We sell pool care products to owners of small private pools, who now clean the floor with a pole and a hose.
We want a cordless robot that cleans the pool floor without help, for the low-priced end of the range.

1. Volume is 40,000 a year. Purchase price decides the sale, so cost comes before extra functions.
2. We are an injection moulder with hand assembly at benches. Our tool shop builds moulds with two slides at most.
3. It works on flat pool floors down to 3 m deep, in chlorinated water of 5 to 35 °C. Electrical parts are protected to IP68.
4. It crosses the floor and turns back at walls by itself. The owner can adjust its course to suit the pool.
5. It draws in at least 60 L/min, keeps back grit of 0.2 mm and larger, and holds at least 3.5 L of debris. The debris stays inside when the robot is lifted out.
6. Its electrical class is 7.4 V and 18 W, and it runs 90 minutes on a charge.
7. It charges overnight, within 7 hours, from our existing 12 V, 1 A adapter. The adapter's plug enters a keyed shroud of 7 x 14.5 mm, over two 3 mm pins 7.5 mm apart.
8. Ready for use, it fits a carton of 480 x 320 x 320 mm inside. It weighs no more than 3 kg dry.
9. The owner lifts it out full of water, by hand or by a line from the pool's edge. Either point takes 90 N.
10. The owner empties and rinses it without tools. The pump must not start out of water.

---

## What the brief sets

Three cases size the robot.

- **Running:** 18 W for 1.5 h needs 27 Wh. Four 2,000 mAh cells, two in series by two in parallel, give 7.4 V x 4 Ah = 29.6 Wh. Two cells would last 14.8 / 18 = 0.8 h.
- **Depth:** 3 m of water is 0.3 bar on everything sealed.
- **Lifting:** 90 N enters at the handle or its tip and must reach the tub through every joint between them.

## One pump does the work

| Question | Chosen | Alternative, and why it loses |
|---|---|---|
| Propulsion | The suction pump's outflow, as a jet | Driven wheels need another motor and sealed shafts. At about 0.2 kg under water, with grip of 0.5, they pull only 1 N |
| Turning back | A jet head that swivels half a turn | A second pump for the return trip doubles motor, seal and impeller |
| Battery | In the head, with the motor | In the tub, its leads would have to cross an endless swivel |
| Filter | Before the pump | After the pump, all grit would pass an impeller running 0.7 mm above its floor |
| Head bearing | 44 mm neck | A 114 mm turntable under 2 kPa of suction carries 20 N; at friction of 0.2 it resists with 0.23 N m, more than the jet supplies |

Water enters two 58 x 20 mm ports in the belly, rises through the mesh and leaves at the rear of the head. The wheels idle.

## Thrust, and torque to turn the head

At 2,700 rpm the 38 mm impeller should move 71 L/min against 6.3 kPa, which is 7.5 W in the water. The shaft supplies 0.042 N m x 283 rad/s = 11.9 W, and the motor draws 18 W. The controller's 3 A limit allows 0.052 N m. The motor drives the impeller directly, so there is no reducer.

The mouth is about 22 x 17 mm and slewed 15°. Its area across the jet is about 360 mm² before the thin guide vane, so the jet leaves at about 3.3 m/s. Thrust is 1.18 kg/s x 3.3 m/s = 3.9 N.

The slew also turns the head. The side force is 3.9 x sin 15° = 1.0 N at 78 mm, and the mouth's 3 mm offset adds a little: 0.09 N m in all. With a dirty filter I estimate 0.07, against 0.04 to 0.05 of friction.

## Sensing a wall without a sensor

A hinged side flap lies back in the flow while the robot travels. Its finger then bears on a stop on the cover with at most 0.09 N m / 0.104 m = 0.9 N. At a wall the flow ends, the buoyant flap rises and the finger clears the stop. The jet turns the head until the flap, laid back again, meets the opposite stop.

Two fins with upright vanes stand in the jet's path, one at each end. The owner turns them by up to 12° and 10° to bend the course. A squeezed O-ring holds each setting.

## Keeping 4 L of dirt in

The filter is a shallow upturned tray on the tub. Tray and tub hold about 4 L between them. Its mesh has 180 µm openings, and suction presses it against the frame's bars. Feet under the cover hold the tray on its seat, which has no gasket.

Silicone flaps close the inlets when flow stops. Two screened drains open downward when the robot leaves the water. Wet mesh holds air, so two small chimneys vent it.

## Dry electronics, few openings

Motor, cells and boards stand in one housing on the deck. Depth pressure pushes this housing onto its 85 mm O-ring, which is squeezed 0.45 of 2 mm. One lip seal guards the motor shaft.

The switch is a magnet above a reed, so it needs no hole. Two pins sense water before the pump may start. Two more take the charger, behind a diode that keeps them dead in the pool. All four press on spring contacts, so the housing lifts off without leads. Battery and motor plug into the control board.

The motor loses 6 W. An aluminium dish spreads this over about 3,000 mm² of deck. Through 2.5 mm of ASA at 0.17 W/m K, that costs about 29 K.

## The path of a 90 N lift

A vertical pull on the handle acts 75 mm off the swivel. The head leans on a 114 mm rim of the cover, and the two claws on the handle's side take the pull: 90 x (75 + 57) / (57 + 15) = 165 N. They belong to a bayonet ring under the neck.

Two latches then carry the pull to the tub. It tips the cover onto the tub's far end, 200 mm out, so they take 90 x (75 + 200) / 200 = 124 N, or 62 N each. With the head turned sideways, the nearer latch takes 90 x (75 + 140) / (124 + 140) = 73 N. Hung from a line at the tip, the robot tilts until the pull rises at about 40°, and claws and latches take less. Their hooks lap the cover's ledge by 2.5 mm. The pull presses each latch's foot up against the belly, so its screws are hardly loaded. Opening a latch by 4° bends 27 mm of a 2.5 mm foot: 1.25 x 0.07 / 27 = 0.3 % strain. Ribs on the cover drop behind the tub's inner wall and keep the ledges under the hooks.

## Pieces at 40,000 a year

This volume pays for moulds, so most pieces are plastic and have draft. No mould has more than two slides.

| Pieces | Material | Process and what it asks |
|---|---|---|
| Tub, axle covers, valve clamp strips, cover, head shell, handle strip, switch slider, pump housing, deck, latches, filter frame, fins and stalk, hub caps | ASA, for sun and pool water | Moulded; walls mostly 2.5 mm, cored bosses |
| Rollers, spacers, glide ring, bottom plate, swivel stops | Acetal, for wet sliding | Moulded |
| Wheels, side flap, floats | PP | Moulded; floats welded on |
| Impeller | PP-GF30 | Moulded, open on one side |
| Sealed housing, motor mount, cell holder | ABS V0, around cells | Moulded |
| Light pipe; socket cap | PC; silicone | Moulded |
| Axles | Stainless 316 | Turned from bar |
| Sensor and charging pins | Stainless 316 | Headed from wire, knurled |
| Heat plate | Aluminium 1050-H14 | Pressed and pierced |
| Cell strips | Steel DC01, nickel-plated | Stamped |
| Two circuit boards | FR4 | Etched and reflowed |
| Meshes, valve flaps, pads, cell rings | Fabric, silicone, foam, card | Die-cut flat |

Bought parts are the 555 motor, 18650 cells, thermistor, seals, spring contacts, connectors, magnet, screws, washers, clips, roller and cross pins, and the retrieval hook, float and cord.

## Assembly and service

The head is built upward from the deck: shaft seal, motor on its heat plate, battery, control board and sealed housing. The housing is leak-tested, then impeller, pump housing, shell and flap follow. The head drops through the cover and the bayonet ring twists on from below. Axles enter the tub from beneath; wheels slide on and are clipped. Filter, cover and latches follow, and the retrieval hook and float are clipped on last.

The owner opens two latches and lifts off the cover with the head, then the filter. Replacing the battery means taking off shell, pump housing and sealed housing, so it is a workshop job.

## Check against the brief

| Need | Verdict |
|---|---|
| 1. Low price, 40,000 a year | Processes suit the volume; not costed, which must be done before moulds are ordered |
| 2. Tools and labour | Met: two slides at most, for the handle's window or the neck's lugs; bench assembly |
| 3. 3 m, IP68, chlorine, 5 to 35 °C | To be tested. In 35 °C water the heat plate may reach 64 °C, and the pump stops if a cell reaches 55 °C; how warm the cells get must be worked out. Chlorine attacks acetal, so the bottom plate, which carries the lift, must pass a soak test |
| 4. Turns back, adjustable | The fins adjust by 12° and 10°; how far that bends the course is to be tested, as is turning back, with a torque margin of only 1.4 on a dirty filter |
| 5. 60 L/min | 71 L/min estimated; to be tested |
| 5. Grit of 0.2 mm | Missed: the mesh has 180 µm, but coarser grit can pass the open chimneys and the tub's 3 mm weep holes; the ungasketed seat is to be tested, and so is whether grit reaches the cover's two air holes, 13 cm above the floor. Before release the weep holes must get the filter's mesh, and each chimney must run on through the cover, sealed to it, so that it opens to the pool and not behind the mesh. Wet mesh would hold air in the finger recesses, so these must vent outside the tub instead of into it; a sinking test must show that the air gets out |
| 5. 3.5 L, kept inside | About 4 L estimated; retention to be tested |
| 6. 7.4 V, 18 W, 90 min | To be tested: 29.6 / 18 = 1.64 h with new cells, which leaves 9 % for cold, ageing and the friction of a second shaft seal. Cold or ageing alone can take more, so larger cells must be chosen and their charging time checked against 7 h |
| 7. Adapter and 7 h | Plug met: keyed shroud of 7 x 14.5 mm, 3 mm pins 7.5 mm apart; 4 Ah at 0.8 A is 5 h plus the taper, to be tested |
| 8. Carton | Met: 433 x 284 x 288 mm, with the float clipped on; the second shaft seal may add 4 mm of height |
| 8. 3 kg | 2.6 kg estimated; to be weighed |
| 9. 90 N at both points | To be tested; I expect the cover's ledge to slip about 0.8 mm on its hook |
| 10. No tools, no dry start | No tools: met, by hand latches. Dry start: the water pins prevent it, but a wet film left between them is to be tested |

These weak spots stay open:

- Trapped air could leave too little weight on the floor; the sinking test must show how much ballast the tub needs.
- The flap's lift is only a few N mm; if the finger doesn't clear its stop in water, the floats must grow.
- The motor's plain bushes will wear; their life must be tested against the hours the buyer expects, which we have yet to ask.
- Debris thicker than the 9 mm belly gap stays outside; the buyer hasn't yet said whether that will do.
- The skids clear the floor by 3.5 mm and drag over a crest sharper than about 4°; whether his "flat" floors have any is also a question to him.

I don't accept the single lip seal: it will wear, and water could then short the lithium cells and end in fire or a burst housing. Before release the motor must rise 4 mm, on a shaft 4 mm longer, to make room for a second seal, the pair must pass a wear test, and the sealed housing needs a relief valve for gas. The model doesn't have these changes or those for grit and running time yet: it still has 2,000 mAh cells, one shaft seal with the motor at its old height, no relief valve, weep holes without mesh, chimneys that open behind the filter's mesh, and finger recesses that vent into the tub.

design.py (build123d, millimetres) builds the pieces and their assembly, and ends with product, the parts list, where each made piece names the folder of its shop programs. Part 1 of 3:

FILE: design.py
"""Cordless jet-driven pool floor cleaner: a wheeled debris tub, a filter, a cover and a swivelling pump head."""

import math
from functools import cache
from itertools import accumulate

from build123d import *
from build123d.topology import SkipClean

# X runs along the travel, Z up from the floor. Tub, cover and head pieces are drawn about the swivel axis, at their heights above the floor.

WALL = 2.5
RIB = 1.6
DRAFT = 1.0  # degrees
FINE_DRAFT = 0.6  # ribs, bosses and bores
SCREW_D, PILOT_D, CLEAR_D, SINK_D, BOSS_D = 2.9, 2.3, 3.3, 6.4, 6.4  # ISO 7049 ST2.9 thread-forming screws
SMALL_SCREW_D, SMALL_PILOT_D = 2.2, 1.75  # ST2.2

# Body outline: a quarter of the plan (x, y), and on it the seam between tub and cover and the wheel arch (x, z)
LENGTH, HALF_LENGTH, HALF_WIDTH = 420, 203, 140
PLAN = [(0, HALF_WIDTH), (50, 139.5), (92, 137.5), (118, 130), (137, 115), (153, 102), (171, 93), (183, 85), (191, 69), (198, 47), (202, 23), (HALF_LENGTH, 0)]
SILL_Z, CORNER_Z, NOSE_Z = 60, 62, 75.5
SEAM = [(38, SILL_Z), (44, 60.4), (54, 65), (67, 76), (81, 90), (92, 98.7), (104, 104), (120, 106.5), (135, 105.5), (149, 100.5), (163, 90.5), (172, 79), (178, 67.5), (183, CORNER_Z)]
NOSE_SEAM = [(46, NOSE_Z), (56, 68.5), (68, 63.5), (82, CORNER_Z)]  # y, z
ARCH = [(48, 5), (57, 11.5), (61.5, 22), (63.8, 42), (66.5, 58), (71.5, 71.5), (80, 83), (90, 92), (103, 98.3), (118, 101.2), (132, 100.6), (145, 95.5), (156, 83), (163.8, 64.7), (166, 40), (169.5, -3)]
SKEW, FALL = 0.15, 0.08  # going inboard, arch and fender move toward the middle and sink by so much a millimetre
SEAM_GAP = 0.15

# Tub
BELLY_Z, CREASE_Z = 9, 37.4
BILGE = [(0, CREASE_Z), (2.8, 27), (5.8, 17), (9, 11.5), (15, BELLY_Z)]  # how far the side has come in, z
KEEL = [(124, BELLY_Z), (152, 17.5), (210, 24.5)]  # the ramp under each end, x, z
WELL_Y, WELL_STEP, NECK_Y = 100, 5, 78  # back wall of a wheel well, the filter's ledge in it, and the narrow part at the axle
WELL_SLANT = [(143, NECK_Y - 0.4), (185, 118)]  # the back wall runs out to the corner, x, y
TUNNEL_X, PAN_X, PAN_Z = (114, 137), 152, 22  # axle tunnel
SCOOP, SCOOP_Z = [(140, 62, 43), (230, 100, 52)], 55  # hand hold under each end: x, and its half width at the floor and at its top
FINGER_X, FINGER_Y, FINGER_Z = (159, 188), 39, 69
BUMPER_Y, BUMPER_Z = 22, 63
SKID_X, SKID_D, SKID_H = 57.5, 19, 5.5
BAY_X, BAY_Y = 32.4, 117.5
AXLE_X, AXLE_Z, AXLE_D = 121, 46, 8
VENT_SLOT_X = (133.5, 136.2)  # lets the air out of an axle tunnel
WEEP_D, WEEPS = 3, [(44, 121.5, BELLY_Z + 1), (157.5, 66, 20), (165, 20, FINGER_Z + 1)]  # flood and drain the side lobes, the ends and the finger recesses
PAN_SCREWS = [(144.5, y) for y in (-68, 68)]
ROLLER_X, ROLLER_Y, ROLLER_Z, ROLLER_D, ROLLER_W = 165, 77, 22, 20, 8
ROLLER_PIN_D, ROLLER_PIN_L = 3, 16  # ISO 2338

# Inlet and drain valves
PORT = (20, 58)
VALVE_X, VALVE_W, VALVE_T, VALVE_SQUEEZE = (-13.5, 21.5), 68, 1.5, 0.3
STRIP_W, VALVE_ROOT = 8, 11
VALVE_SCREWS = [(17, y) for y in (-22, 22)]
INLET_X, INLET_Z = 20, 30
DRAIN_X, DRAIN_Z = 84, 15.5
MESH_T, CORNER_R, VALVE_HOLE = 0.3, 3, 5.5

# Wheels
WHEEL_D, WHEEL_W, WHEEL_Y, HUB_L = 92, 28, 142, 34
TREAD_RIBS, TREAD_DEPTH, TREAD_CROWN = 36, 1.4, 9
CRESCENT_R, CRESCENT_HUB_R, CRESCENT_TIP, CRESCENT_DEPTH = 34, 16.5, (26, 22.5), 3
CAP_D, CAP_T, CAP_POCKET = 29, 2, 10
CAP_LEG_W, CAP_BARB = 2.8, 0.6
RUN_PLAY = 0.3

# Latches: the outer face (y, z), from the foot up
LATCH_X, LATCH_FOOT_Y, LATCH_TOP, LATCH_EAR_Z = 32, 90, (128.6, 81), 82.3
LATCH_KNEE_Z, LATCH_ROOT_Y, LATCH_RANGE = 63.8, 112, 4
LATCH_SCREWS, LATCH_SCREW_Z = [(x, 98) for x in (-18, 18)], 8.7  # far enough in that the foot bends over 27 mm
LATCH_POCKET, LATCH_POCKET_Z, LATCH_POCKET_DEPTH = (48, 17), 50, 12
LATCH_BAR, LATCH_RIM, LATCH_RIB_X = (24.5, 7), (4.2, 3.2), 14.8
LATCH_SPINE_X, LATCH_SPINE_Y = 29.7, 125.5  # a rib behind each edge of the face, so that only the foot bends
LATCH_TAB_X, LATCH_TAB_Y, LATCH_TAB_Z = 34.4, (118.6, 121), (40, 54)  # a tab on each rib meets the tub when the latch is open
CATCH_Y, CATCH_Z, CATCH_DEPTH = 124, 71.5, 2.5  # the cover's ledge, which the latch hooks over

# Filter
FILTER_T, FILTER_X, FILTER_Y, FILTER_Z = 2, 132, 101.4, 102
DOME_X, DOME_Y, DOME_BEVEL = 128.5, 100.5, 4.5  # with the tub, it holds 4 L; the bevel round its roof clears the cover's valleys
MESH_X, MESH_Y, FILTER_BAR = 120, 92, 6
FILTER_PITCH, FILTER_RIB_Z = 59, 108
FILTER_RING_D, FILTER_DISH_D, FILTER_DISH_Z = 88, 71, 94
CHIMNEY_X, CHIMNEY_D, CHIMNEY_Z = 88, 3.5, 110  # wet mesh holds air: two chimneys let it out, so that the cleaner sinks
# the cover's feet, which keep the filter on its seat and its roof flat: x, y, z in one quarter
FEET = [(48, 0, FILTER_RIB_Z), (0, 48, FILTER_RIB_Z), (FILTER_PITCH, 45, FILTER_RIB_Z), (FILTER_PITCH, MESH_Y - 2.5, FILTER_Z), (MESH_X - 1, 62, FILTER_Z)]
FOOT_W = 8
FILTER_EAR_X = (59.2, 61.7)  # an ear's half width at its root and tip: it follows the wheel wells, so that no dirt passes it

# Cover: rows of x, crown z, the crown's edge (y, z), the shoulder (y, z), the valley's y, and the fender's fall toward it
CROWN_Z = 131.5
HULL = [
    (0, 131.4, 79, 127, 109.5, 111.7, 137.7, 0),
    (36, 130, 78, 125.7, 107.5, 110.2, 136.5, 0),
    (54, 128.2, 77, 124, 105.5, 108.5, 131.5, 0),
    (72, 125.6, 75.5, 121.6, 102, 106.5, 117, -0.06),
    (90, 122.2, 73, 118.4, 95, 105.5, 102, 0),
    (108, 118.2, 70, 114.6, 82, 108, 88, 0.05),
    (126, 113.3, 66.5, 110.1, 76, 105, 82, 0.11),
    (144, 107.6, 62.5, 104.6, 73, 98.5, 80, 0.25),
    (162, 101, 58, 98.2, 72, 89, 81, 0.36),
    (174, 95.8, 54.5, 93.2, 72, 81, 85, 0.15),
    (186, 90.2, 50.5, 87.8, 70, 75, 84, 0),
    (198, 84, 46.5, 81.7, 61, 72.5, 76, 0),
    (210, 77, 43, 75, 54, 68.5, 68, 0),
]
LIP, CREASE_ROUND, VALLEY_ROUND = 3.8, 4, 15
ROLL_W, ROLL_FALL = 4, 0.45  # the fender rolls over at its rim
COLLAR_D = 119
BORE_D, COLLAR_Z, HUB_RIBS, AIR_HOLE_Y = 48.2, 121, 12, 38  # the ribbed hub that the head turns in
AIR_NOTCH_W = 8  # a notch in the steadying rim beside each air hole, as water seals the narrow gap over the rim
RECESS_X, RECESS_Y = 32.2, 114.5
TIE_X, TIE_Y, TIE_Z, TIE_LEAD = 42, BAY_Y + 0.4, 52, (2, 3)  # a rib beside each latch drops behind the tub's inner wall, and keeps the ledge under the hook when the cleaner is lifted
BED_X, BED_Y, BED_Z, BED_SLOPE = (100, 186), 42, 116, 19  # sunk bed of each fin
FIN_X, SEAT_Z, SEAT_T = 136.5, 101, 4
STOP_Y, STOP_W, STOP_Z, STOP_TOP_Z = (79, 103), (27, 19), 111, 140.3
STOP_SCREW_Y = 86.5

# Fins: vanes (x, z) about the fin's pivot
VANE_T = 1.8
FIN_POST_D, FIN_SHOULDER_D, FIN_RING, FIN_SQUEEZE, FIN_WASHER_T = 9, 12, 1.5, 0.3, 1
FIN_A_RANGE, FIN_B_RANGE = 12, 10
FIN_A_PLATE, FIN_A_Y = [(27, 121), (-52, 136.5)], 31.5
FIN_A_VANES = (-15, 7.5, 30)
FIN_A_VANE = [(-41, 154), (-30, 168), (-22, 172.7), (-13, 173.3), (14, 169.5)]
FIN_B_Y, FIN_B_PLATE = 34, (2.6, 5.6)
FIN_B_VANE = [(-12, 162.3), (-1, 159), (11, 152.7), (17, 143), (19.3, 128), (20.4, 112), (21.3, 96)]
STALK_D, STALK_Z, STALK_SCREW_Y = 36, 117.5, 10.5

# Head: heights of the pump housing's foot, of its seam with the deck, and of the deck's top
FOOT_Z, BAND_Z, DECK_Z = 133, 144.5, 155
HEAD_R, FOOT_R = 66.5, 58.5
NOZZLE_X, NOZZLE_Y, NOZZLE_BLEND, BEAK_X, BEAK_Z = -78, 20.3, 12, 71.5, 150.7
JET_Y = (-15.3, 8)  # the mouth lies to one side and is slewed, so that the jet turns the head
SCREW_R, SHELL_SCREW_ANGLE, DECK_SCREW_ANGLE = 59.5, 43, 59
SKIRT_LEAN, LEDGE = 17, [(-90, 166.5), (-20, 166.5), (30, 165.4), (76, 161.4)]
DOME_FOOT = [(-52, 0), (-49, 20), (-38, 39), (-15, 49), (15, 44.5), (45, 32.5), (78, 17)]
DOME_TOP = [(-43, 0), (-41, 16), (-33, 29.5), (-16, 37), (15, 31), (45, 21), (78, 8)]
DOME_SIDE = [(70.5, 150), (67.5, 175), (60.5, 203), (48.5, 227), (32.5, 245.5), (9, 262), (-15, 272.8), (-42, 278), (-60, 277.8)]
FACET_Y, FACET_Z, FACET_LEAN, FACET_SWEEP = 40.7, 229, 25, 3.8
SPINE_FRONT = [(BEAK_X, 150), (68.7, 177), (62.2, 204), (53, 230)]
SPINE_TOP = [(53, 230), (36, 246.3), (10, 264), (-16, 275.5), (-44, 280.2), (-74, 275.8), (-98, 265.6), (-117, 253.6), (-131, 242.3), (-139, 233.5)]
HANDLE_UNDER = [(-141, 228), (-137, 218), (-126, 205.5), (-99, 180), (-81, 163), (-74, 157)]
WINDOW = [(-42, 243), (-46, 256), (-57, 262), (-75, 257.5), (-97, 246.3), (-118, 234.5), (-124.5, 226.5), (-120, 218.5), (-105, 206.5), (-87, 193.5), (-68, 184), (-52, 181), (-43, 190), (-40, 215)]
WINDOW_FLARE = [(0, 0), (7, 0.8), (13, 3.4), (21, 9.5)]  # y, and how much wider the window is there
GUSSET = [(-46, 226), (-50, 214), (-58, 204), (-70, 196.5), (-83, 194.8), (-94, 198)]
HANDLE_Y = [(-145, 14.5), (-78, 19.3), (0, 20), (75, 20)]  # half width of spine and handle at the deck
HANDLE_RIB, HANDLE_RIBS = [(-75, DECK_Z), (-77, 169), (-85, 184), (-99, 199.5)], (-8.7, 0, 8.7)
TIP_Z, TIP_SCREW_X = (227.4, 229.6), -131
EYE_X, EYE_W, EYE_BAR_Z = (-137.2, -134.2), 6, (225.8, 231.6)  # the slot for the retrieval hook, behind a bar across the handle's tip
BULGE, VENT_W, VENT_Y = [(-68, 26), (0, 42), (68, 26)], 7, (58.4, 61.9)  # y and radius of the swelling on each side
EAR_AT, EAR_D, EAR_Z = (51, 29.5), 9, 168
EAR_RIB_X, EAR_RIB = 44.5, [(30, 171), (37, 170), (42, 163)]  # y, z
BEAK_SCREWS = [(67.6, y) for y in (-15.5, 15.5)]
BEZEL_X, BEZEL_Y, BEZEL_TOP = (-74.5, -14.5), 17.5, [(-78, 279), (-60, 284.6), (-42, 286.3), (-26, 285), (-11, 281)]
STRIP_T, STRIP_TIP_X, HEIGHT = 1.8, -139, 288

# Retrieval gear: sizes along the cord, from the middle of the hook's loop
HOOK_AT, HOOK_RISE, HOOK_R, HOOK_WIRE = (-141.4, 0, 229), 13, 5.7, 2.4
HOOK_COLLAR, HOOK_SLEEVE = (14, 17, 21), (9.6, 37)  # d, and from and to
BALL_AT, BALL_D, CORD_D = 64, 38.5, 2.2
CORD = [(-244, 245.5, -13), (-268, 242.5, 5), (-286, 254, 47), (-302, 269, 25), (-340, 278, 12)]  # x, z, slope; the first of its 5 m

# Side flap: outline as (distance from the hub, y)
FLAP_ANGLE, FLAP_RANGE, FLAP_T = 32, 68, 3.2
FLAP_EDGE = [(0, -99.5), (35, -101), (60, -101), (79, -98), (94, -88), (103.5, -71), (106.5, -56), (103.5, -47)]
FLAP_INNER = [(56, -47), (45, -60), (36, -64), (22, -72), (0, -74)]
HUB_D, HUB_Y, JOURNAL_D, JOURNAL_Y, ROOT_D = 14, (-68.8, -100), 9, -94, 20
ROOT_PAD_W, FLUSH_Y = 23, (-97, -91.5)  # the flat on the deck that the journal stands on, and the window that flushes the sleeve
CROSS_PIN_Y, CROSS_PIN_D, CROSS_PIN_L = -83, 3, 12  # ISO 8740 grooved pin
FINGER_END_Y, FINGER_R, FINGER_FACES = -107, 6.7, (-1.8, 0.55)
STUDS, STUD_D, STUD_H = [(95.5, -57), (77.5, -57)], 15.5, 6.5

# Swivel and pump
# The jet turns the head with 0.09 N m, or 0.07 with 2 kPa across a dirty filter. The neck is small, so that thrust and suction hold it back with only 0.04 to 0.05.
NECK_D, NECK_BORE, NECK_Z, EYE_D = 44, 35.8, 112.5, 28
GLIDE_D, GLIDE_LAND_D, GLIDE_PLAY, LIFT_PLAY = 54, 49, 0.5, 0.4
STEADY_D, STEADY_GAP = 114, 0.6  # a rim on the cover, which the head leans on only when it is carried
LUGS, LUG_Z, LUG_W, LUG_ROOT_D, CLAW_W, TWIST = (45, 135, 225, 315), 117.5, 15, 39.8, 12, 45  # the bayonet
LUG_STOP_X, TONGUE_W, TONGUE_T, PIP = (-9.2, -6.6), 5, 2.2, 0.6
VOLUTE = [(-23, -8), (-25, 1), (-19, 19), (0, 29), (22, 22), (33.5, 0), (25, -25), (0, -38), (-25, -33), (-45, -24.5), (-58, -18.6), (-68, -16), (NOZZLE_X - 1, JET_Y[0] + 1.3)]
CUTWATER = [(-23, -8), (-38, -3.7), (-58, 2.2), (NOZZLE_X - 1, JET_Y[1] + 0.2)]
JET_VANE = [(-60, -8), (NOZZLE_X + 0.8, -3)]
# At 2700 rpm the impeller takes 0.042 N m and drives 71 L/min against 6.3 kPa: a jet of 3.3 m/s and 3.9 N, slewed 15 degrees.
IMPELLER_D, IMPELLER_Z, IMPELLER_HUB_Z, IMPELLER_SEAT_Z = 38, (136.2, 149), 142.2, 147.5  # the end of the shaft's flat is its seat
BLADES, BLADE_ROOT_R, BLADE_ANGLE = 5, 8.5, 23
SHAFT_GROOVE_Z, SHAFT_GROOVE_D, SHAFT_GROOVE_W, SHAFT_CLIP_T = 142, 2.3, 0.65, 0.6  # DIN 6799 size 2.3

# Sealed housing and what it holds
SEAL_RING, SEAL_CORD, SEAL_SQUEEZE = 85, 2, 0.45
CAN_R, CAN_Z, CAN_WALL, CAN_SCREW_R = 42.3, 243, 2.2, 51
CAN_TOP = [(-40.5, 0), (-38.3, 14), (-29, 25), (-12, 29.5), (12, 28.5), (29, 23.5), (38.3, 13.5), (40.5, 0)]
CAN_BROW = [(45.5, 226), (23.8, 249)]  # x, z
TURRET_X, TURRET_Y, TURRET_Z, TURRET_R = (-11, 20), 16, 252, 5
LAMP_X, PIPE_D, PORT_X = -6, 4, 6.5
SENSOR_PINS = [(TURRET_X[1] - TURRET_R, way * (TURRET_Y - TURRET_R)) for way in (-1, 1)]
CHARGING_PINS = [(PORT_X, y) for y in (-3.75, 3.75)]
PIN_D, PIN_L, PIN_STUD, PIN_COLLAR, PIN_KNURL, PIN_GRIP = 3, 9, 4, (6.5, 1.2), (-6.5, -3), 0.04
GLAND_CORD, GLAND_SQUEEZE, GLAND_DEPTH, GLAND_Z = 1.5, 0.35, 2, 245  # an O-ring under the collar of each pin and of the light pipe
SHROUD, SHROUD_WALL, SHROUD_H = (7, 14.5), 1.4, 6.5  # takes the adapter's two-pole plug
WELL_X, WELL_HALF, WELL_DRAIN = (0, 19), 14.5, 3
# A 555 motor has about 0.02 N m per root watt: 11.9 W at the shaft cost 4.4 W in its copper and 2 W in brushes, iron and seal.
MOTOR_Z, MOTOR_D, MOTOR_L, MOTOR_SHAFT_D, MOTOR_SHAFT_L, MOTOR_FLAT = 160, 35.8, 57, 3.175, 20, 2.7
HEAT_PLATE_T, HEAT_PLATE_D, HEAT_DISH_R = 2, 75, 17  # carries the motor, and leads its 6 W of heat through the deck to the water
MOTOR_BOSS_D, MOTOR_BOSS_H, MOTOR_SCREW_Y, MOTOR_TAG_Y = 13, 4.5, 12.5, 11.8
LIP_SEAL_D, LIP_SEAL_W, LIP_SEAL_Z = 10, 4, 151.3
CELL_D, CELL_L, CELL_X, CELL_Y = 18.4, 65, 27, 9.5  # IEC 18650, flat-topped
CELL_RING, CELL_RING_T = (10.5, 18), 0.3  # fish paper, which keeps a strip off the can's rim at the positive end
THERMISTOR_ANGLE, THERMISTOR_Z, THERMISTOR_T = 130, (182, 200), 0.6
LINK_W, LINK_T, LINK_TAIL = 7, 0.2, (-5, 21)  # the strips that join each pair of cells
PAD_T, PAD_SQUEEZE, PAD_CORNER = 2, 0.6, 1
MOUNT_T, MOUNT_BOSS_Z, MOUNT_SCREWS = 2, 163.5, [(5, 31), (-5, -31)]
POSTS = [(9, -23.5), (-9, 23.5)]
BOARD_T, BOARD_Z, BOARD_HOLE = 1.6, 232.5, 2.7
BOARD_EDGE = [(-35, 8), (-27, 19.5), (23, 19.5)]  # one half
BOARD_SCREWS, BOARD_RESTS = [(-17, -15.5), (19, 16)], [(-17, 15.5), (20, -15.5)]
CONTACT_FREE, CONTACT_HOLE = 10.4, 1  # a spring contact under each pin; the housing presses it in by 1.5 of its 2.5 mm
GUARD_X, GUARD_Y, GUARD_T = (-3, 15), 21.5, 1
SLIDER_X, SLIDER_Z, SLIDER_TRAVEL, SLIDER_D, CEILING_Z = -36, 272.5, 13, 8.5, 281.5
REED_Y = -5  # the reed lies across the travel, beside the magnet's path: 6 mT at "on", 0.8 mT at "off"
STRIP_SCREWS = [(-30.5, y) for y in (-11.5, 11.5)]


def tan(degrees):
    return math.tan(math.radians(degrees))


def polar(r, degrees):
    return r * math.cos(math.radians(degrees)), r * math.sin(math.radians(degrees))


def curve(table, x, column=1):
    """The value at x on a smooth curve through the rows of a table, which never overshoots them."""
    rates = [(b[column] - a[column]) / (b[0] - a[0]) for a, b in zip(table, table[1:])]
    slopes = [rates[0], *(2 * p * q / (p + q) if p * q > 0 else 0 for p, q in zip(rates, rates[1:])), rates[-1]]
    k = min(max(sum(row[0] <= x for row in table) - 1, 0), len(rates) - 1)
    step = table[k + 1][0] - table[k][0]
    t = min(max((x - table[k][0]) / step, 0), 1)
    return table[k][column] + step * (rates[k] * t * t * (3 - 2 * t) + slopes[k] * t * (1 - t) ** 2 - slopes[k + 1] * t * t * (1 - t))


def left(points, by, closed=False):
    """A line of points moved to its left."""
    out, n = [], len(points)
    for k, (u, v) in enumerate(points):
        sides = [(points[i % n], points[(i + 1) % n]) for i in (k - 1, k) if closed or 0 <= i < n - 1]
        normals = [Vector(a[1] - b[1], b[0] - a[0]).normalized() for a, b in sides]
        way = (normals[0] + normals[-1]) / (1 + normals[0].dot(normals[-1]))
        out.append((u + by * way.X, v + by * way.Y))
    return out


def level(z):
    return Plane.XY.offset(z)


def side(y):
    """The plane at y whose sketch coordinates are x and z."""
    return Plane.XZ.offset(-y)


def end(x):
    """The plane at x whose sketch coordinates are y and z."""
    return Plane.YZ.offset(x)


def outline(plane, *runs):
    """A closed wire through points (corners) and lists of points (splines), joined by straight lines."""
    runs = [[plane.from_local_coords(p) for p in (run if isinstance(run, list) else [run])] for run in runs]
    edges = []
    for run, following in zip(runs, runs[1:] + runs[:1]):
        if len(run) > 1:
            edges.append(Edge.make_spline(run))
        if (run[-1] - following[0]).length > 1e-6:
            edges.append(Edge.make_line(run[-1], following[0]))
    return Wire(edges)


def loop(plane, points, like):
    """A closed smooth wire through points, which are spaced like the others: wires that are spaced alike loft cleanly."""
    steps = [0, *accumulate(math.dist(a, b) for a, b in zip(like, like[1:] + like[:1]))]
    return Wire([Edge.make_spline([plane.from_local_coords(p) for p in points], periodic=True, parameters=steps)])


def ruled(*wires):
    return Solid.make_loft(wires, ruled=True)


def along_y(y0, y1, *runs):
    return Solid.extrude(Face(outline(side(y0), *runs)), (0, y1 - y0, 0))


def along_x(x0, x1, *runs):
    return Solid.extrude(Face(outline(end(x0), *runs)), (x1 - x0, 0, 0))


def prism(points, z0, z1, draft=DRAFT):
    """An anticlockwise polygon at z0, which narrows toward z1."""
    return ruled(outline(level(z0), *points), outline(level(z1), *left(points, abs(z1 - z0) * tan(draft), True)))


def block(x0, x1, y0, y1, z0, z1, draft=DRAFT, r=0.0):
    """A box with these sizes at z0, which narrows toward z1; r rounds its upright edges."""
    wires = []
    for z, less in ((z0, 0), (z1, abs(z1 - z0) * tan(draft))):
        with BuildSketch(level(z)) as section:
            with Locations(((x0 + x1) / 2, (y0 + y1) / 2)):
                size = abs(x1 - x0) - 2 * less, abs(y1 - y0) - 2 * less
                RectangleRounded(*size, max(r - less, 0.3)) if r else Rectangle(*size)
        wires.append(section.sketch.wire())
    return ruled(*wires)


def post(x, y, d, z0, z1, draft=FINE_DRAFT):
    """A boss or a cored hole, d across at z0, which narrows toward z1."""
    plane, high = Plane((x, y, z0), z_dir=(0, 0, z1 - z0)), abs(z1 - z0)
    return Solid.make_cone(d / 2, d / 2 - high * tan(draft), high, plane) if draft else Solid.make_cylinder(d / 2, high, plane)


def tube(inner, outer, z0, z1, x=0, y=0):
    """A ring wall with these diameters at its root, z0."""
    return post(x, y, outer, z0, z1, DRAFT) - post(x, y, inner, z0, z1, -DRAFT)


def turned(*points):
    """A section (r, z) revolved about Z."""
    return Solid.revolve(Face(outline(Plane.XZ, *points)), 360, Axis.Z)


def about_z(shape, *angles):
    return [shape.rotate(Axis.Z, angle) for angle in angles]


def both_ends(shape):
    return about_z(shape, 0, 180)


def both_sides(shape):
    return [shape, shape.mirror(Plane.XZ)]


# ---------------------------------------------------------------- tub


def plan(z, inset=0.0, shrink=0.0):
    """A quarter of the body's outline at z, drawn in by shrink at the end and side, and then by inset all round."""
    steps = [0, *accumulate(math.dist(a, b) for a, b in zip(PLAN, PLAN[1:]))]
    points = [(x * (1 - shrink / HALF_LENGTH), y * (1 - shrink / HALF_WIDTH)) for x, y in PLAN]
    points = left([(-points[1][0], points[1][1]), *points, (points[-2][0], -points[-2][1])], -inset)[1:-1]
    points = [Vector(x, y, z) for x, y in points]
    rim = Edge.make_spline(points, [(1, 0, 0), (0, -1, 0)], parameters=steps, scale=False)
    return Wire([rim, Edge.make_line(points[-1], (0, 0, z)), Edge.make_line((0, 0, z), points[0])])


def quarter(z0=-50, z1=200):
    return Solid.make_box(260, 200, z1 - z0, level(z0))


@cache
def below_seam(lift=0.0):
    """All that lies under the seam between tub and cover, in one quarter."""
    sill = [(-1, SILL_Z), *SEAM, (LENGTH, CORNER_Z)]
    arch = [(x, curve(sill, x) + lift) for x in (*range(SEAM[0][0], SEAM[-1][0] - 2, 5), SEAM[-1][0])]
    nose = [(y, z + lift) for y, z in NOSE_SEAM]
    with BuildPart() as below:
        add(along_y(0, 200, (0, -50), (0, SILL_Z + lift), arch, (260, CORNER_Z + lift), (260, -50)))
        add(along_x(PAN_X, 260, (0, 50), (0, NOSE_Z + lift), nose, (nose[-1][0], 50)))
    return below.part


def keel(t, y):
    """What lies under the ramp at one end."""
    line = left([(KEEL[0][0] - 20, BELLY_Z - 6), *KEEL], t)
    return along_y(-y, y, *line, (KEEL[-1][0], -5), (line[0][0], -5))


@cache
def tub_hull(t=0.0):
    """A quarter of the tub's outer body, t inside its skin."""
    bilge = [(d - t, z) for d, z in left(BILGE, t)[1:-1]] + [(BILGE[-1][0] - t * 0.6, BELLY_Z + t)]
    with BuildPart() as hull:
        add(ruled(plan(CREASE_Z, t), plan(115, t - (115 - CREASE_Z) * tan(FINE_DRAFT))))
        add(Solid.make_loft([plan(CREASE_Z, t), *(plan(z, t, d) for d, z in bilge)]))
        add(keel(t, 160), mode=Mode.SUBTRACT)
    return hull.part


def wheel_well(t):
    """The room of one wheel, grown by t."""
    arch = [(x + SKEW * (150 - curve(PLAN, x)), z + FALL * (150 - curve(PLAN, x))) for x, z in ARCH]
    arch = [(arch[0][0] - 14 - t, -2), *left(arch, t)[1:]]
    ledge = SILL_Z - WALL + t
    with BuildPart() as well:
        add(block(20, 230, WELL_Y + WELL_STEP - 1.7 - t, 180, -1, 120))
        add(block(22, 228, WELL_Y - 1 - t, 178, -1, ledge))
        add(block(TUNNEL_X[0] - 6 - t, TUNNEL_X[1] + 1, WELL_SLANT[0][1] - t, 176, -1, ledge))
        add(prism(left([(TUNNEL_X[1] - 1.5, WELL_SLANT[0][1]), *WELL_SLANT, (WELL_SLANT[1][0], 174), (TUNNEL_X[1] - 1.5, 174)], -t, True), -1, 118))
        add(Solid.extrude(Face(outline(side(150), arch)), Vector(-SKEW, -1, -FALL) * 85), mode=Mode.INTERSECT)
    return well.part


def scoop(t):
    """The hand hold under one end, with the finger recess behind its lip, grown by t."""
    wires = []
    for x, low, high in SCOOP:
        with BuildSketch(end(x)) as section:
            Polygon(*left([(low, 0), (high, SCOOP_Z), (-high, SCOOP_Z), (-low, 0)], -t * 1.04, True), align=None)
            fillet(section.vertices().group_by(Axis.Y)[-1], 7 + t)
        wires.append(section.sketch.wire())
    with BuildPart() as hollow:
        add(ruled(*wires))
        add(block(PAN_X - 2.5 - t, 260, -120, 120, -1, 80, 4), mode=Mode.INTERSECT)
        add(block(FINGER_X[0] - t, FINGER_X[1] + t, -FINGER_Y - t, FINGER_Y + t, SCOOP_Z - 2, FINGER_Z + t, 3, 3 + t))
    return hollow.part


def valve_room(t, top):
    """The hollow under a valve's seat, grown by t."""
    half = VALVE_X[1] + 1.5 + t
    return block(VALVE_X[0] - 1.5 - t, half, -VALVE_W / 2 - 1.5 - t, VALVE_W / 2 + 1.5 + t, BELLY_Z - 1, top + t, 2, 3 + t)


def skid(t):
    r = (SKID_D**2 / 4 + SKID_H**2) / (2 * SKID_H)
    return Solid.make_sphere(r - t, Plane((SKID_X, 0, BELLY_Z - SKID_H + r), x_dir=(0, -1, 0)), -90, -15) & quarter()


def tab_open_y():
    """Where the front of a latch's tab lies when the latch is open."""
    y, z = LATCH_TAB_Y[1] - LATCH_ROOT_Y, LATCH_TAB_Z[1] - BELLY_Z - WALL / 2
    return LATCH_ROOT_Y + polar(y, LATCH_RANGE)[0] + polar(z, LATCH_RANGE)[1]


def latch_foot_z(y):
    """The underside of a latch's foot, which has draft along y."""
    return BELLY_Z + (y - HALF_WIDTH + BILGE[-1][0]) * tan(FINE_DRAFT)


INLETS = [Location((x * INLET_X, 0, INLET_Z), (0, 0, 90 - 90 * x)) for x in (1, -1)]
DRAINS = [Location((x * DRAIN_X, 0, DRAIN_Z), (180, 0, 90 - 90 * x)) for x in (1, -1)]


@cache
def tub_hollows(t):
    """Everything that is sunk into a quarter of the tub from below, grown by t."""
    x, y, top = ROLLER_D / 2 + 1.2 + t, ROLLER_W / 2 + 0.7 + t, ROLLER_Z + ROLLER_D / 2 + 1.5 + t
    return [
        wheel_well(t),
        scoop(t),
        block(TUNNEL_X[0] - t, TUNNEL_X[1] + t, -NECK_Y + WALL - t, NECK_Y - WALL + t, -1, SILL_Z - WALL + t),
        block(TUNNEL_X[0] - t, PAN_X + t, -WELL_Y + 10 - t, WELL_Y - 10 + t, -1, PAN_Z + t),
        block(-BAY_X - 0.5 - t, BAY_X + 0.5 + t, BAY_Y - 0.6 - t, 170, -1, 90, FINE_DRAFT),
        block(BAY_X - 2, LATCH_TAB_X + 1.2 + t, BAY_Y - 0.6 - t, tab_open_y() + 0.6 + t, -1, SILL_Z - WALL + 1.2 * t, FINE_DRAFT),  # the channel of a latch's tab
        block(-BAY_X - 0.3 - t, BAY_X + 0.3 + t, LATCH_FOOT_Y - 0.5 - t, 160, BELLY_Z - 1, 20) & along_x(-40, 40, (80, 0), (170, 0), *((y, latch_foot_z(y) + WALL + t) for y in (170, 80))),
        valve_room(t, INLET_Z - WALL).translate((INLET_X, 0, 0)),
        valve_room(t, DRAIN_Z).translate((DRAIN_X, 0, 0)),
        block(ROLLER_X - x, ROLLER_X + x, ROLLER_Y - y, ROLLER_Y + y, 5, top, FINE_DRAFT, 1.5 + t),
    ]


@cache
def tub_room(t):
    """A quarter of the tub's inside, t from its skin."""
    with BuildPart() as room:
        add(tub_hull(t))
        add(skid(t))
        for hollow in tub_hollows(t):
            add(hollow, mode=Mode.SUBTRACT)
    return room.part


def axle_slot(play):
    """The slot in the tunnel's end wall, by which the axle goes in."""
    r = AXLE_D / 2 - play
    return along_y(NECK_Y - 4, NECK_Y + 3, (AXLE_X - r, AXLE_Z), (AXLE_X - r - 0.5, PAN_Z - 1), (AXLE_X + r + 9, PAN_Z - 1), (AXLE_X + r + 7, PAN_Z + 3 - play), (AXLE_X + r + 1, PAN_Z + 3 - play), (AXLE_X + r, AXLE_Z))


def axle_bed():
    return Solid.make_cylinder(AXLE_D / 2, 2 * NECK_Y + 6, Plane((AXLE_X, -NECK_Y - 3, AXLE_Z), z_dir=(0, 1, 0)))


@cache
def tub_quarter():
    valve_x, valve_y = VALVE_SCREWS[1]
    bosses = [(INLET_X + valve_x, valve_y, INLET_Z, -1), (DRAIN_X + valve_x, valve_y, DRAIN_Z, 1), (*PAN_SCREWS[1], PAN_Z, 1), (*LATCH_SCREWS[1], BELLY_Z + WALL - 0.3, 1)]
    r, y0, y1 = ROLLER_PIN_D / 2, ROLLER_Y - ROLLER_PIN_L / 2 - 0.2, ROLLER_Y + ROLLER_PIN_L / 2 + 0.2
    well, hand_hold, *others = tub_hollows(0)
    with BuildPart() as bumper:
        add(block(HALF_LENGTH - 5, LENGTH / 2, -BUMPER_Y, BUMPER_Y, NOSE_Z + 1, BUMPER_Z, 2, 3))
        fillet(bumper.edges().group_by(Axis.Z)[0], 1.2)
    with BuildPart() as tub:
        add(tub_hull())
        add(well, mode=Mode.SUBTRACT)
        fillet([edge for edge in new_edges(tub_hull(), well, combined=tub.part) if edge.center().Z > 19], 4)
        before = tub.part
        add(hand_hold, mode=Mode.SUBTRACT)
        fillet([edge for edge in new_edges(before, hand_hold, combined=tub.part) if edge.center().X > FINGER_X[1] and edge.center().Y > 1], 3)
        add(skid(0))
        add(bumper.part & quarter())
        add(tub_room(WALL), mode=Mode.SUBTRACT)
        add(block(BAY_X + 1, 70, BAY_Y - WALL - 0.4, BAY_Y - 0.1, BELLY_Z + 1, SILL_Z, FINE_DRAFT) - wheel_well(1))  # carries the filter's ear across the side lobe
        add(block(ROLLER_X - 4, ROLLER_X + 4, y0 - 1.6, y1 + 1.6, ROLLER_Z - 1.5, ROLLER_Z + 4))
        for hollow in others:
            add(hollow, mode=Mode.SUBTRACT)
        add(below_seam(), mode=Mode.INTERSECT)
        for y in (0, 13.5):  # the bumper is cored from above
            add(block(HALF_LENGTH + 0.6, LENGTH / 2 - 2.2, y - 5.8, y + 5.8, NOSE_Z + 1, BUMPER_Z + WALL, 2), mode=Mode.SUBTRACT)
        # the axle's seat, and the snap slot of the roller's pin
        add([axle_bed(), axle_slot(0), block(*VENT_SLOT_X, NECK_Y - 4, NECK_Y + 3, PAN_Z - 1, SILL_Z - WALL, FINE_DRAFT)], mode=Mode.SUBTRACT)
        add([post(x, y, WEEP_D, z - 4, z + 4, 0) for x, y, z in WEEPS], mode=Mode.SUBTRACT)
        add(Solid.make_cylinder(r, y1 - y0, Plane((ROLLER_X, y0, ROLLER_Z), z_dir=(0, 1, 0))), mode=Mode.SUBTRACT)
        add(along_y(y0, y1, (ROLLER_X - r + 0.2, ROLLER_Z - 0.5), (ROLLER_X - r - 0.8, ROLLER_Z - 6), (ROLLER_X + r + 0.8, ROLLER_Z - 6), (ROLLER_X + r - 0.2, ROLLER_Z - 0.5)), mode=Mode.SUBTRACT)
        # valve ports; the drain has bars under its screen
        add(INLETS[0] * block(-PORT[0] / 2, PORT[0] / 2, -PORT[1] / 2, PORT[1] / 2, 0.5, -WALL - 0.5, 0, 3), mode=Mode.SUBTRACT)
        add([DRAINS[0] * block(-PORT[0] / 2, PORT[0] / 2, y - 9, y + 9, 0.5, -WALL - 0.5, 0, 3) for y in (-20, 0)], mode=Mode.SUBTRACT)
        add([post(x, y, BOSS_D, z + way, z + way * 10) for x, y, z, way in bosses])
        add([post(x, y, PILOT_D, z, z + way * 8.3, 0) for x, y, z, way in bosses], mode=Mode.SUBTRACT)
    return tub.part


def make_tub():
    first = tub_quarter()
    with BuildPart() as tub, SkipClean():
        add(first, clean=False)
        mirror(about=Plane.XZ)
        mirror(about=Plane.YZ)
    return tub.part


def tray(t):
    """An axle cover's body, t inside its skin."""
    with BuildPart() as body:
        add(block(TUNNEL_X[0] + 0.7 + t, PAN_X - 0.7 - t, -NECK_Y + t, NECK_Y - t, PAN_Z + t, BELLY_Z + t, DRAFT, 2.6 - t))
        add(keel(t, 100), mode=Mode.SUBTRACT)
    return body.part


def make_axle_cover():
    """Closes an axle tunnel, and keeps the axle in its seats; two holes drain it."""
    with BuildPart() as cover:
        add(tray(0))
        add(tray(2), mode=Mode.SUBTRACT)
        for x, y in PAN_SCREWS:
            add(post(x, y, SINK_D + 4, 14, PAN_Z) - keel(1, 100))
            add(post(x, y, SINK_D, 10, PAN_Z - WALL), mode=Mode.SUBTRACT)
            add(post(x, y, CLEAR_D, 15, PAN_Z, 0), mode=Mode.SUBTRACT)
        add(both_sides(axle_slot(0.2) & block(100, 150, NECK_Y - 2, NECK_Y, PAN_Z, AXLE_Z - 0.5, FINE_DRAFT)))
        add([axle_bed(), *both_sides(post(AXLE_X, 40, WEEP_D + 1, BELLY_Z - 1, BELLY_Z + 4, 0))], mode=Mode.SUBTRACT)
    return cover.part


# ---------------------------------------------------------------- wheels


def crescent(t):
    """The recess in a wheel's face, grown by t."""
    wires = []
    for z, grow in ((0.5, t + 0.4), (-CRESCENT_DEPTH - t, t * 0.4 - 2.2)):
        outer, inner = CRESCENT_R + grow, CRESCENT_HUB_R - grow
        lean = math.degrees(math.atan2(CRESCENT_TIP[1], CRESCENT_TIP[0]) - math.acos(CRESCENT_HUB_R / math.hypot(*CRESCENT_TIP)))
        x, y = polar(inner, lean)
        dx, dy = polar(60, lean + 90)
        with BuildSketch(level(z)) as shape:
            Circle(outer)
            Circle(inner, mode=Mode.SUBTRACT)
            Polygon((-x, y), (x, y), (x + dx, y + dy), (-x - dx, y + dy), align=None, mode=Mode.SUBTRACT)
            fillet(shape.vertices().group_by(Axis.Y)[-1], 1.2)
        wires.append(shape.sketch.wire())
    return ruled(*wires)


def wheel_body(t):
    r = WHEEL_D / 2 - t - (TREAD_DEPTH if t else 0) * 0.8
    shoulder = [(36, -t), (40.5 - t * 0.5, -1 - t * 0.9), (r - 1.6, -4.5 - t * 0.4), (r, -TREAD_CROWN)]
    return turned((0, -t), shoulder, (r + (0.25 if t else -0.4), -WHEEL_W - t), (0, -WHEEL_W - t))


def waisted_bore(z0, z1):
    """A running bore on the axle, cored from both ends."""
    middle = (z0 + z1) / 2
    return [post(0, 0, AXLE_D + RUN_PLAY - 0.1, middle, z, -FINE_DRAFT) for z in (z0, z1)]


CAP_LEGS = (90, 210, 330)


def make_wheel():
    """Its outer face lies on z = 0, the hub points to -z."""
    r, groove_r = WHEEL_D / 2, 2.9
    groove = turned((0, 1), (groove_r + 0.2, 1), (groove_r, -TREAD_CROWN), (groove_r + 0.3, -WHEEL_W - 1), (0, -WHEEL_W - 1))
    with BuildPart() as wheel:
        add(wheel_body(0))
        add(wheel_body(2.4) - crescent(2.2) - post(0, 0, CAP_D + 5, 0, -CAP_POCKET - 2), mode=Mode.SUBTRACT)
        add(post(0, 0, AXLE_D + 5.4, -CAP_POCKET - 1, -HUB_L))
        for rib in about_z(block(4.5, r - 2.6, -0.95, 0.95, -CAP_POCKET - 1, -WHEEL_W + 3, FINE_DRAFT) + (block(CAP_D / 2 + 1, r - 2.6, -0.95, 0.95, -CAP_POCKET - 1, -1.5, -FINE_DRAFT) & wheel_body(1)), *range(0, 360, 60)):
            add(rib)
        before, recess = wheel.part, crescent(0)
        add(recess, mode=Mode.SUBTRACT)
        fillet(new_edges(before, recess, combined=wheel.part), 1.5)
        with PolarLocations(r + groove_r - TREAD_DEPTH, TREAD_RIBS, 5):
            add(groove, mode=Mode.SUBTRACT)
        # the cap's seat and pocket, with a window for each of its legs
        add(post(0, 0, CAP_D + 0.5, 0, -CAP_T), mode=Mode.SUBTRACT)
        add(post(0, 0, CAP_D - 1.3, 0, -CAP_POCKET, DRAFT), mode=Mode.SUBTRACT)
        add(about_z(block(CAP_D / 2 - 5.4, CAP_D / 2 - 2.2, -CAP_LEG_W / 2 - 0.3, CAP_LEG_W / 2 + 0.3, -CAP_POCKET + 1, -CAP_POCKET - 3, 0), *CAP_LEGS), mode=Mode.SUBTRACT)
        add(waisted_bore(-CAP_POCKET, -HUB_L), mode=Mode.SUBTRACT)
        add(post(0, 0, AXLE_D + 1.5, -HUB_L, -HUB_L + 0.8, 45), mode=Mode.SUBTRACT)
    return wheel.part


def make_hub_cap():
    """Each leg's barb is formed through the notch above it."""
    r, catch = CAP_D / 2 - 2.3, -CAP_POCKET - 2.1
    leg = [(r - 1.7, -1), (r - 1.3, catch - 2), (r - 0.3, catch - 2), (r + CAP_BARB, catch - 0.4), (r + CAP_BARB, catch), (r - 0.15, catch), (r, -1)]
    with BuildPart() as cap:
        add(post(0, 0, CAP_D, -CAP_T, 0))
        fillet(cap.edges().group_by(Axis.Z)[-1], 0.5)
        add(about_z(block(r, CAP_D, -CAP_LEG_W / 2 - 0.1, CAP_LEG_W / 2 + 0.1, 1, -CAP_T - 1, 0), *CAP_LEGS), mode=Mode.SUBTRACT)
        add(about_z(along_y(-5, 5, *leg) & block(0, CAP_D, -CAP_LEG_W / 2, CAP_LEG_W / 2, -0.5, catch - 3), *CAP_LEGS))
    return cap.part


CLIP_GROOVE_D, CLIP_GROOVE_W, CLIP_T, WASHER_T = 6, 0.75, 0.7, 1.6  # DIN 6799 size 6 and a nylon M8 washer
CLIP_Y = WHEEL_Y - CAP_POCKET + WASHER_T + 0.2
AXLE_L, AXLE_CHAMFER = 275, 0.5
SPACER_Y = (NECK_Y + 1, WHEEL_Y - HUB_L - RUN_PLAY)


def make_axle():
    with BuildPart() as axle:
        Cylinder(AXLE_D / 2, AXLE_L)
        chamfer(axle.edges().filter_by(GeomType.CIRCLE), AXLE_CHAMFER)
        with BuildSketch(level(CLIP_Y), Plane.XY.reverse().offset(CLIP_Y)):
            Circle(AXLE_D)
            Circle(CLIP_GROOVE_D / 2, mode=Mode.SUBTRACT)
        extrude(amount=CLIP_GROOVE_W, mode=Mode.SUBTRACT)
    return axle.part


def make_axle_spacer():
    """Its collar bears on the tub at z = 0."""
    length = SPACER_Y[1] - SPACER_Y[0]
    with BuildPart() as spacer:
        add(post(0, 0, 22, 0, 2.2))
        add(tube(18, 22, 2.2, 8))
        add(post(0, 0, AXLE_D + 5, 0, length))
        add(waisted_bore(0, length), mode=Mode.SUBTRACT)
        add(post(0, 0, AXLE_D + 1.5, 0, 0.8, 45), mode=Mode.SUBTRACT)
    return spacer.part


def make_roller():
    r, half = ROLLER_D / 2, ROLLER_W / 2
    with BuildPart() as roller:
        add(turned((0, half), [(r - 1.8, half), (r - 0.45, half / 2), (r, 0), (r - 0.45, -half / 2), (r - 1.8, -half)], (0, -half)))
        for way in (1, -1):
            add(post(0, 0, 13, way * half, way * 1.2, 2) - post(0, 0, 7.2, way * half, way * 1.2, -2), mode=Mode.SUBTRACT)
        Hole((ROLLER_PIN_D + RUN_PLAY) / 2)
    return roller.part


# ---------------------------------------------------------------- latches, valves and filter


def latch_body(t):
    """The latch's outer face as a solid, t inside its skin."""
    bilge = [(HALF_WIDTH - d, z) for d, z in BILGE[::-1]]
    face = left([(80, latch_foot_z(80)), *bilge, (HALF_WIDTH + 0.4, LATCH_KNEE_Z), LATCH_TOP, (80, LATCH_TOP[1] + 0.6)], t)
    return along_x(-40, 40, face[0], face[1:6], *face[6:])


def latch_pocket(t, deep):
    wide, high = LATCH_POCKET
    return Location((0, HALF_WIDTH + 2, LATCH_POCKET_Z), (90, 0, 0)) * block(-wide / 2 - t, wide / 2 + t, -high / 2 - t, high / 2 + t, 0, deep + 2, 3, 7.5 if t == 0 else 6)

def latch_bar(t):
    """The bar in the pocket: half round, on a web that reaches the pocket's floor."""
    long, d = LATCH_BAR
    floor, z, r = HALF_WIDTH - LATCH_POCKET_DEPTH, LATCH_POCKET_Z + 1.5, d / 2 - t
    with BuildPart() as bar:
        with BuildSketch(end(-long)):
            with Locations((floor + 4.5, z)):
                Circle(r)
            Polygon((floor - 4, z - r - 0.2), (floor + 4.5, z - r), (floor + 4.5, z + r), (floor - 4, z + r + 0.2), align=None)
        extrude(amount=2 * long)
        add(Location((0, floor - 1 - 2 * t, z), (-90, 0, 0)) * block(-long / 2 + t, long / 2 - t, -9, 9, 0, 15), mode=Mode.INTERSECT)
    return bar.part


def across(x0, x1, y0, y1, draft=FINE_DRAFT):
    """A slab between x0 and x1 at y0, which narrows toward y1."""
    less = abs(y1 - y0) * tan(draft)
    return prism([(x0, y0), (x1, y0), (x1 - less, y1), (x0 + less, y1)], 0, 100, 0)


def latch_plan():
    """The latch's width, which has draft along y."""
    return across(-LATCH_X - 0.1, LATCH_X + 0.1, LATCH_FOOT_Y - 1, 145)


def latch_arm(x0, x1, y0):
    """What lies between x0 and x1 at the height of a latch's tabs, from y0 outward."""
    (low, high), more = LATCH_TAB_Z, 20 * tan(FINE_DRAFT)
    return along_x(x0, x1, (y0, low), (y0 + 20, low - more), (y0 + 20, high + more), (y0, high))


def make_latch():
    """A leaf that is screwed under the belly and bends outward, with a hook near its top; two tabs end its travel."""
    hook_y, (rim_x, rim_z) = CATCH_Y - CATCH_DEPTH, (size / 2 + rim for size, rim in zip(LATCH_POCKET, LATCH_RIM))
    (top_y, top_z), floor = LATCH_TOP, LATCH_POCKET_Z - LATCH_POCKET[1] / 2
    spine = (across(LATCH_SPINE_X, 40, HALF_WIDTH, LATCH_SPINE_Y) + (latch_arm(0, 40, LATCH_TAB_Y[0]) & across(LATCH_SPINE_X, 40, HALF_WIDTH, LATCH_TAB_Y[0]))) & latch_body(1)
    ear = along_x(20, 40, (CATCH_Y + 0.5, top_z - 1), (top_y - 0.2, top_z - 1), (top_y - 0.2, top_z), (top_y - 1.2, LATCH_EAR_Z - 0.1), (CATCH_Y + 0.5, LATCH_EAR_Z)) & across(LATCH_X - 3, 40, CATCH_Y, 135)
    tab = latch_arm(LATCH_X - 1, LATCH_TAB_X, LATCH_TAB_Y[0]) & across(20, 40, *LATCH_TAB_Y)
    flank = [(4, floor), (1.8, floor + 2), (0.8, floor + 5)]  # the flared foot of the pocket's web
    flare = ruled(*(outline(side(HALF_WIDTH - deep), [(x + more, z) for x, z in flank], [(-x - more, z) for x, z in flank[::-1]]) for deep, more in ((LATCH_POCKET_DEPTH + 1, 0.2), (3, 0))))
    with BuildPart() as latch:
        add(latch_body(0))
        add(latch_body(WALL), mode=Mode.SUBTRACT)
        add([block(-50, 50, 70, LATCH_FOOT_Y, 0, 40, 0), block(-50, 50, 70, CATCH_Y + 0.5, 40, 90, 0)], mode=Mode.SUBTRACT)
        add(along_x(-LATCH_X, LATCH_X, (hook_y, CATCH_Z + 0.55), (134, CATCH_Z + 0.4), (131.5, CATCH_Z + 4), (CATCH_Y + 0.5, CATCH_Z + 3.9), (hook_y, CATCH_Z + 1.4)) & across(-LATCH_SPINE_X - 0.6, LATCH_SPINE_X + 0.6, 140, 110))
        add([spine, ear, spine.mirror(Plane.YZ), ear.mirror(Plane.YZ)])
        add(latch_pocket(2.8, LATCH_POCKET_DEPTH + 2.2) & across(-40, 40, 110, HALF_WIDTH - 0.5))
        add(Location((0, HALF_WIDTH - 1, LATCH_POCKET_Z), (-90, 0, 0)) * block(-rim_x, rim_x, -rim_z, rim_z, 0, 2.6, 12, 5.5))
        add(latch_pocket(0, LATCH_POCKET_DEPTH), mode=Mode.SUBTRACT)
        add(latch_bar(0))
        add([across(-1.1, 1.1, HALF_WIDTH - LATCH_POCKET_DEPTH - 1, HALF_WIDTH - 3) & latch_pocket(1, LATCH_POCKET_DEPTH + 1), flare])
        add(latch_bar(2), mode=Mode.SUBTRACT)
        for x in (-LATCH_RIB_X, LATCH_RIB_X):
            add(along_x(x - 3, x + 3, [(135, 23.5), (136.8, 17), (134.5, 12), (129.5, 10.3)], (129, 11.5), (133, 17)) & across(x - 1.1, x + 1.1, 125, 140))
        add(latch_plan(), mode=Mode.INTERSECT)
        add([tab, tab.mirror(Plane.YZ)])
        for x, y in LATCH_SCREWS:  # countersunk for 3 mm screws
            add([post(x, y, CLEAR_D, 0, BELLY_Z + 4, 0), post(x, y, 7.2, LATCH_SCREW_Z - 0.6, LATCH_SCREW_Z + 1.6, 45)], mode=Mode.SUBTRACT)
    return latch.part


def make_valve_flap():
    with BuildPart() as flap:
        with BuildSketch():
            with Locations((sum(VALVE_X) / 2, 0)):
                RectangleRounded(VALVE_X[1] - VALVE_X[0], VALVE_W, CORNER_R)
            with Locations(*VALVE_SCREWS):
                Circle(VALVE_HOLE / 2, mode=Mode.SUBTRACT)
        extrude(amount=VALVE_T)
    return flap.part


def make_clamp_strip():
    """Its two collars pass through the flap and seat on the tub, which sets the rubber's squeeze."""
    x = VALVE_SCREWS[0][0]
    with BuildPart() as strip:
        add(block(x - STRIP_W / 2, x + STRIP_W / 2, -VALVE_W / 2 + 1, VALVE_W / 2 - 1, 0, WALL, 2, 2))
        add([post(*at, VALVE_HOLE - 0.1, 0, VALVE_SQUEEZE - VALVE_T) for at in VALVE_SCREWS])
        with Locations(*VALVE_SCREWS):
            Hole(CLEAR_D / 2)
    return strip.part


SCREEN = (PORT[0] + 6, PORT[1] + 8)


def make_drain_screen():
    with BuildPart() as screen:
        with BuildSketch():
            RectangleRounded(*SCREEN, CORNER_R)
        extrude(amount=MESH_T)
    return screen.part


def filter_dome(t):
    with BuildPart() as dome:
        add(block(-DOME_X + t, DOME_X - t, -DOME_Y + t, DOME_Y - t, SILL_Z - t, FILTER_Z - t, 3, 12 - t))
        chamfer(dome.edges().group_by(Axis.Z)[-1], DOME_BEVEL - t / 2)
    return dome.part


def filter_rib(x0, x1):
    """A rib along x on the filter's roof, which runs out toward x1."""
    return along_y(-2, 2, (x0, FILTER_Z), (x0 + 5, FILTER_RIB_Z), (x1 - 22, FILTER_RIB_Z), (x1, FILTER_Z)) & block(x0 - 1, x1 + 1, -RIB / 2, RIB / 2, FILTER_Z, FILTER_RIB_Z, FINE_DRAFT)


CHIMNEYS = [(x, 0) for x in (-CHIMNEY_X, CHIMNEY_X)]


def filter_dish(t):
    """The hollow in the middle of the filter's roof, under the pump's inlet, grown by t."""
    return post(0, 0, FILTER_DISH_D + 2.3 * t, FILTER_Z, FILTER_DISH_Z + FILTER_T - t, 30)


def make_filter_frame():
    """An upturned tray with eight windows between ribbed bars, and a grip in a dish in the middle of its roof."""
    y, ring_r = MESH_Y - FILTER_BAR, FILTER_DISH_D / 2 + 1
    half_rib = filter_rib(-10, y - 0.7).rotate(Axis.Z, 90) & block(-5, 5, 0, 100, FILTER_Z, FILTER_RIB_Z, 0)
    with BuildPart() as frame:
        with BuildSketch(level(SILL_Z)):
            RectangleRounded(2 * FILTER_X, 2 * FILTER_Y, 2)
            Polygon(*[(a * u, a * b * v) for a in (1, -1) for b, u, v in ((-1, FILTER_EAR_X[1], BAY_Y), (-1, FILTER_EAR_X[0], FILTER_Y - 1), (1, FILTER_EAR_X[0], FILTER_Y - 1), (1, FILTER_EAR_X[1], BAY_Y))], align=None)
        extrude(amount=FILTER_T)
        add(filter_dome(0))
        add(filter_dome(FILTER_T), mode=Mode.SUBTRACT)
        with BuildSketch(level(FILTER_Z)) as windows:
            with GridLocations(FILTER_PITCH, y + FILTER_BAR / 2, 4, 2):
                Rectangle(FILTER_PITCH - FILTER_BAR, y - FILTER_BAR / 2)
            Circle(FILTER_RING_D / 2, mode=Mode.SUBTRACT)
            fillet(windows.vertices(), 5)
            with Locations(*CHIMNEYS):
                Circle(CHIMNEY_D / 2 + FILTER_BAR / 2 + 1, mode=Mode.SUBTRACT)
        extrude(amount=-FILTER_T, mode=Mode.SUBTRACT)
        add(both_ends(filter_rib(ring_r, MESH_X - 3)) + about_z(filter_rib(ring_r, y + 2), 90, 270))
        add([rib.translate((x, 0, 0)) for x in (-FILTER_PITCH, FILTER_PITCH) for rib in both_ends(half_rib)])
        add(filter_dish(FILTER_T))
        add(filter_dish(0), mode=Mode.SUBTRACT)
        add(block(-ring_r, ring_r, -1.1, 1.1, FILTER_DISH_Z + 1, FILTER_Z) & filter_dish(1))
        add([post(*at, CHIMNEY_D + 3, FILTER_Z, CHIMNEY_Z) for at in CHIMNEYS])
        add([post(*at, CHIMNEY_D, CHIMNEY_Z, FILTER_Z - FILTER_T, -FINE_DRAFT) for at in CHIMNEYS], mode=Mode.SUBTRACT)
    return frame.part


FILTER_MESH = (2 * MESH_X, 2 * MESH_Y, 8)
MESH_HOLES = [(FILTER_DISH_D + 4, 0, 0), *((CHIMNEY_D + 1, x, y) for x, y in CHIMNEYS)]  # d, x, y


def make_filter_mesh():
    """Woven polyester, 180 micron."""
    with BuildPart() as mesh:
        with BuildSketch():
            RectangleRounded(*FILTER_MESH)
            for d, x, y in MESH_HOLES:
                with Locations((x, y)):
                    Circle(d / 2, mode=Mode.SUBTRACT)
        extrude(amount=MESH_T)
    return mesh.part


# ---------------------------------------------------------------- cover


def cover_section(x, t):
    """The cover's top across x, t under its skin: crown, shoulder, flank, valley, fender and rim."""
    at, rows = abs(x), [(-HULL[1][0], *HULL[1][1:]), *HULL]
    crown, edge_y, edge_z, shoulder_y, shoulder_z, valley_y, fall = (curve(rows, at, k) for k in range(1, 8))
    rim_y = curve(PLAN, min(at, SEAM[-1][0]))
    rim_z, under_rim = (curve(left([(-1, SILL_Z), *SEAM, (LENGTH, CORNER_Z)], lip), at) for lip in (LIP, LIP - t))
    fender = max(rim_y - valley_y, 2)
    roll = ROLL_W * fender / (fender + ROLL_W)
    valley, brow = (valley_y, rim_z - fall * fender), (valley_y + fender - roll, rim_z - fall * roll)
    corners = left([(0, crown), (edge_y / 2, crown), (edge_y, edge_z), (shoulder_y, shoulder_z), valley, brow, (rim_y + 12, brow[1] - ROLL_FALL * 12)], -t)
    steep = [0.12 * t * (at / HALF_LENGTH) ** 2] * 3 + [rim_z - under_rim - t] * 3  # keeps the wall where the top slopes along x
    corners = [Vector(x, y, z - more) for (y, z), more in zip(corners[1:], steep)]
    poles = corners[:1]
    for a, b, c, most in zip(corners, corners[1:], corners[2:], (CREASE_ROUND, CREASE_ROUND, min(VALLEY_ROUND, 0.6 * fender + 0.5), roll)):
        poles += [b + (p - b).normalized() * min(most, 0.4 * (p - b).length) if p is not b else b for p in (a, b, c)]
    poles += corners[-1:]
    poles = [Vector(x, -p.Y, p.Z) for p in poles[::-1]] + poles
    top = Edge.make_bspline(poles, [0] * 4 + list(range(1, len(poles) - 3)) + [len(poles) - 3] * 4, 3)
    base = [poles[-1], Vector(x, poles[-1].Y, 30 - t), Vector(x, poles[0].Y, 30 - t), poles[0]]
    return Wire([top, *(Edge.make_line(a, b) for a, b in zip(base, base[1:]))])


@cache
def cover_hull(t=0.0):
    """A quarter of the cover's outer body, t inside its skin."""
    with BuildPart() as hull:
        add(Solid.make_loft([cover_section(x, t) for x in range(-18, 211, 6)]))
        add(ruled(plan(50 - t, t - 1), plan(140, t - 1 + 90 * tan(FINE_DRAFT))), mode=Mode.INTERSECT)
    return hull.part


def over_cover(t):
    """A quarter of all that lies above and outside the cover's body, t inside its skin."""
    return quarter(50) - cover_hull(t)


def below_rim(lift):
    """What lies under the seam, from the cover's wall outward."""
    return below_seam(lift) - ruled(plan(-60, WALL - 0.6), plan(140, WALL + 1.4))


def bed_z(x):
    return BED_Z - (x - BED_X[0]) * tan(BED_SLOPE)


def above_bed(lift):
    return along_y(-60, 60, (70, bed_z(70) + lift), (200, bed_z(200) + lift), (200, 200), (70, 200))


def stop_plan(grow):
    (y0, y1), (w0, w1) = STOP_Y, STOP_W
    return left([(-w0 / 2, y0), (w0 / 2, y0), (w1 / 2, y1), (-w1 / 2, y1)], -grow, True)
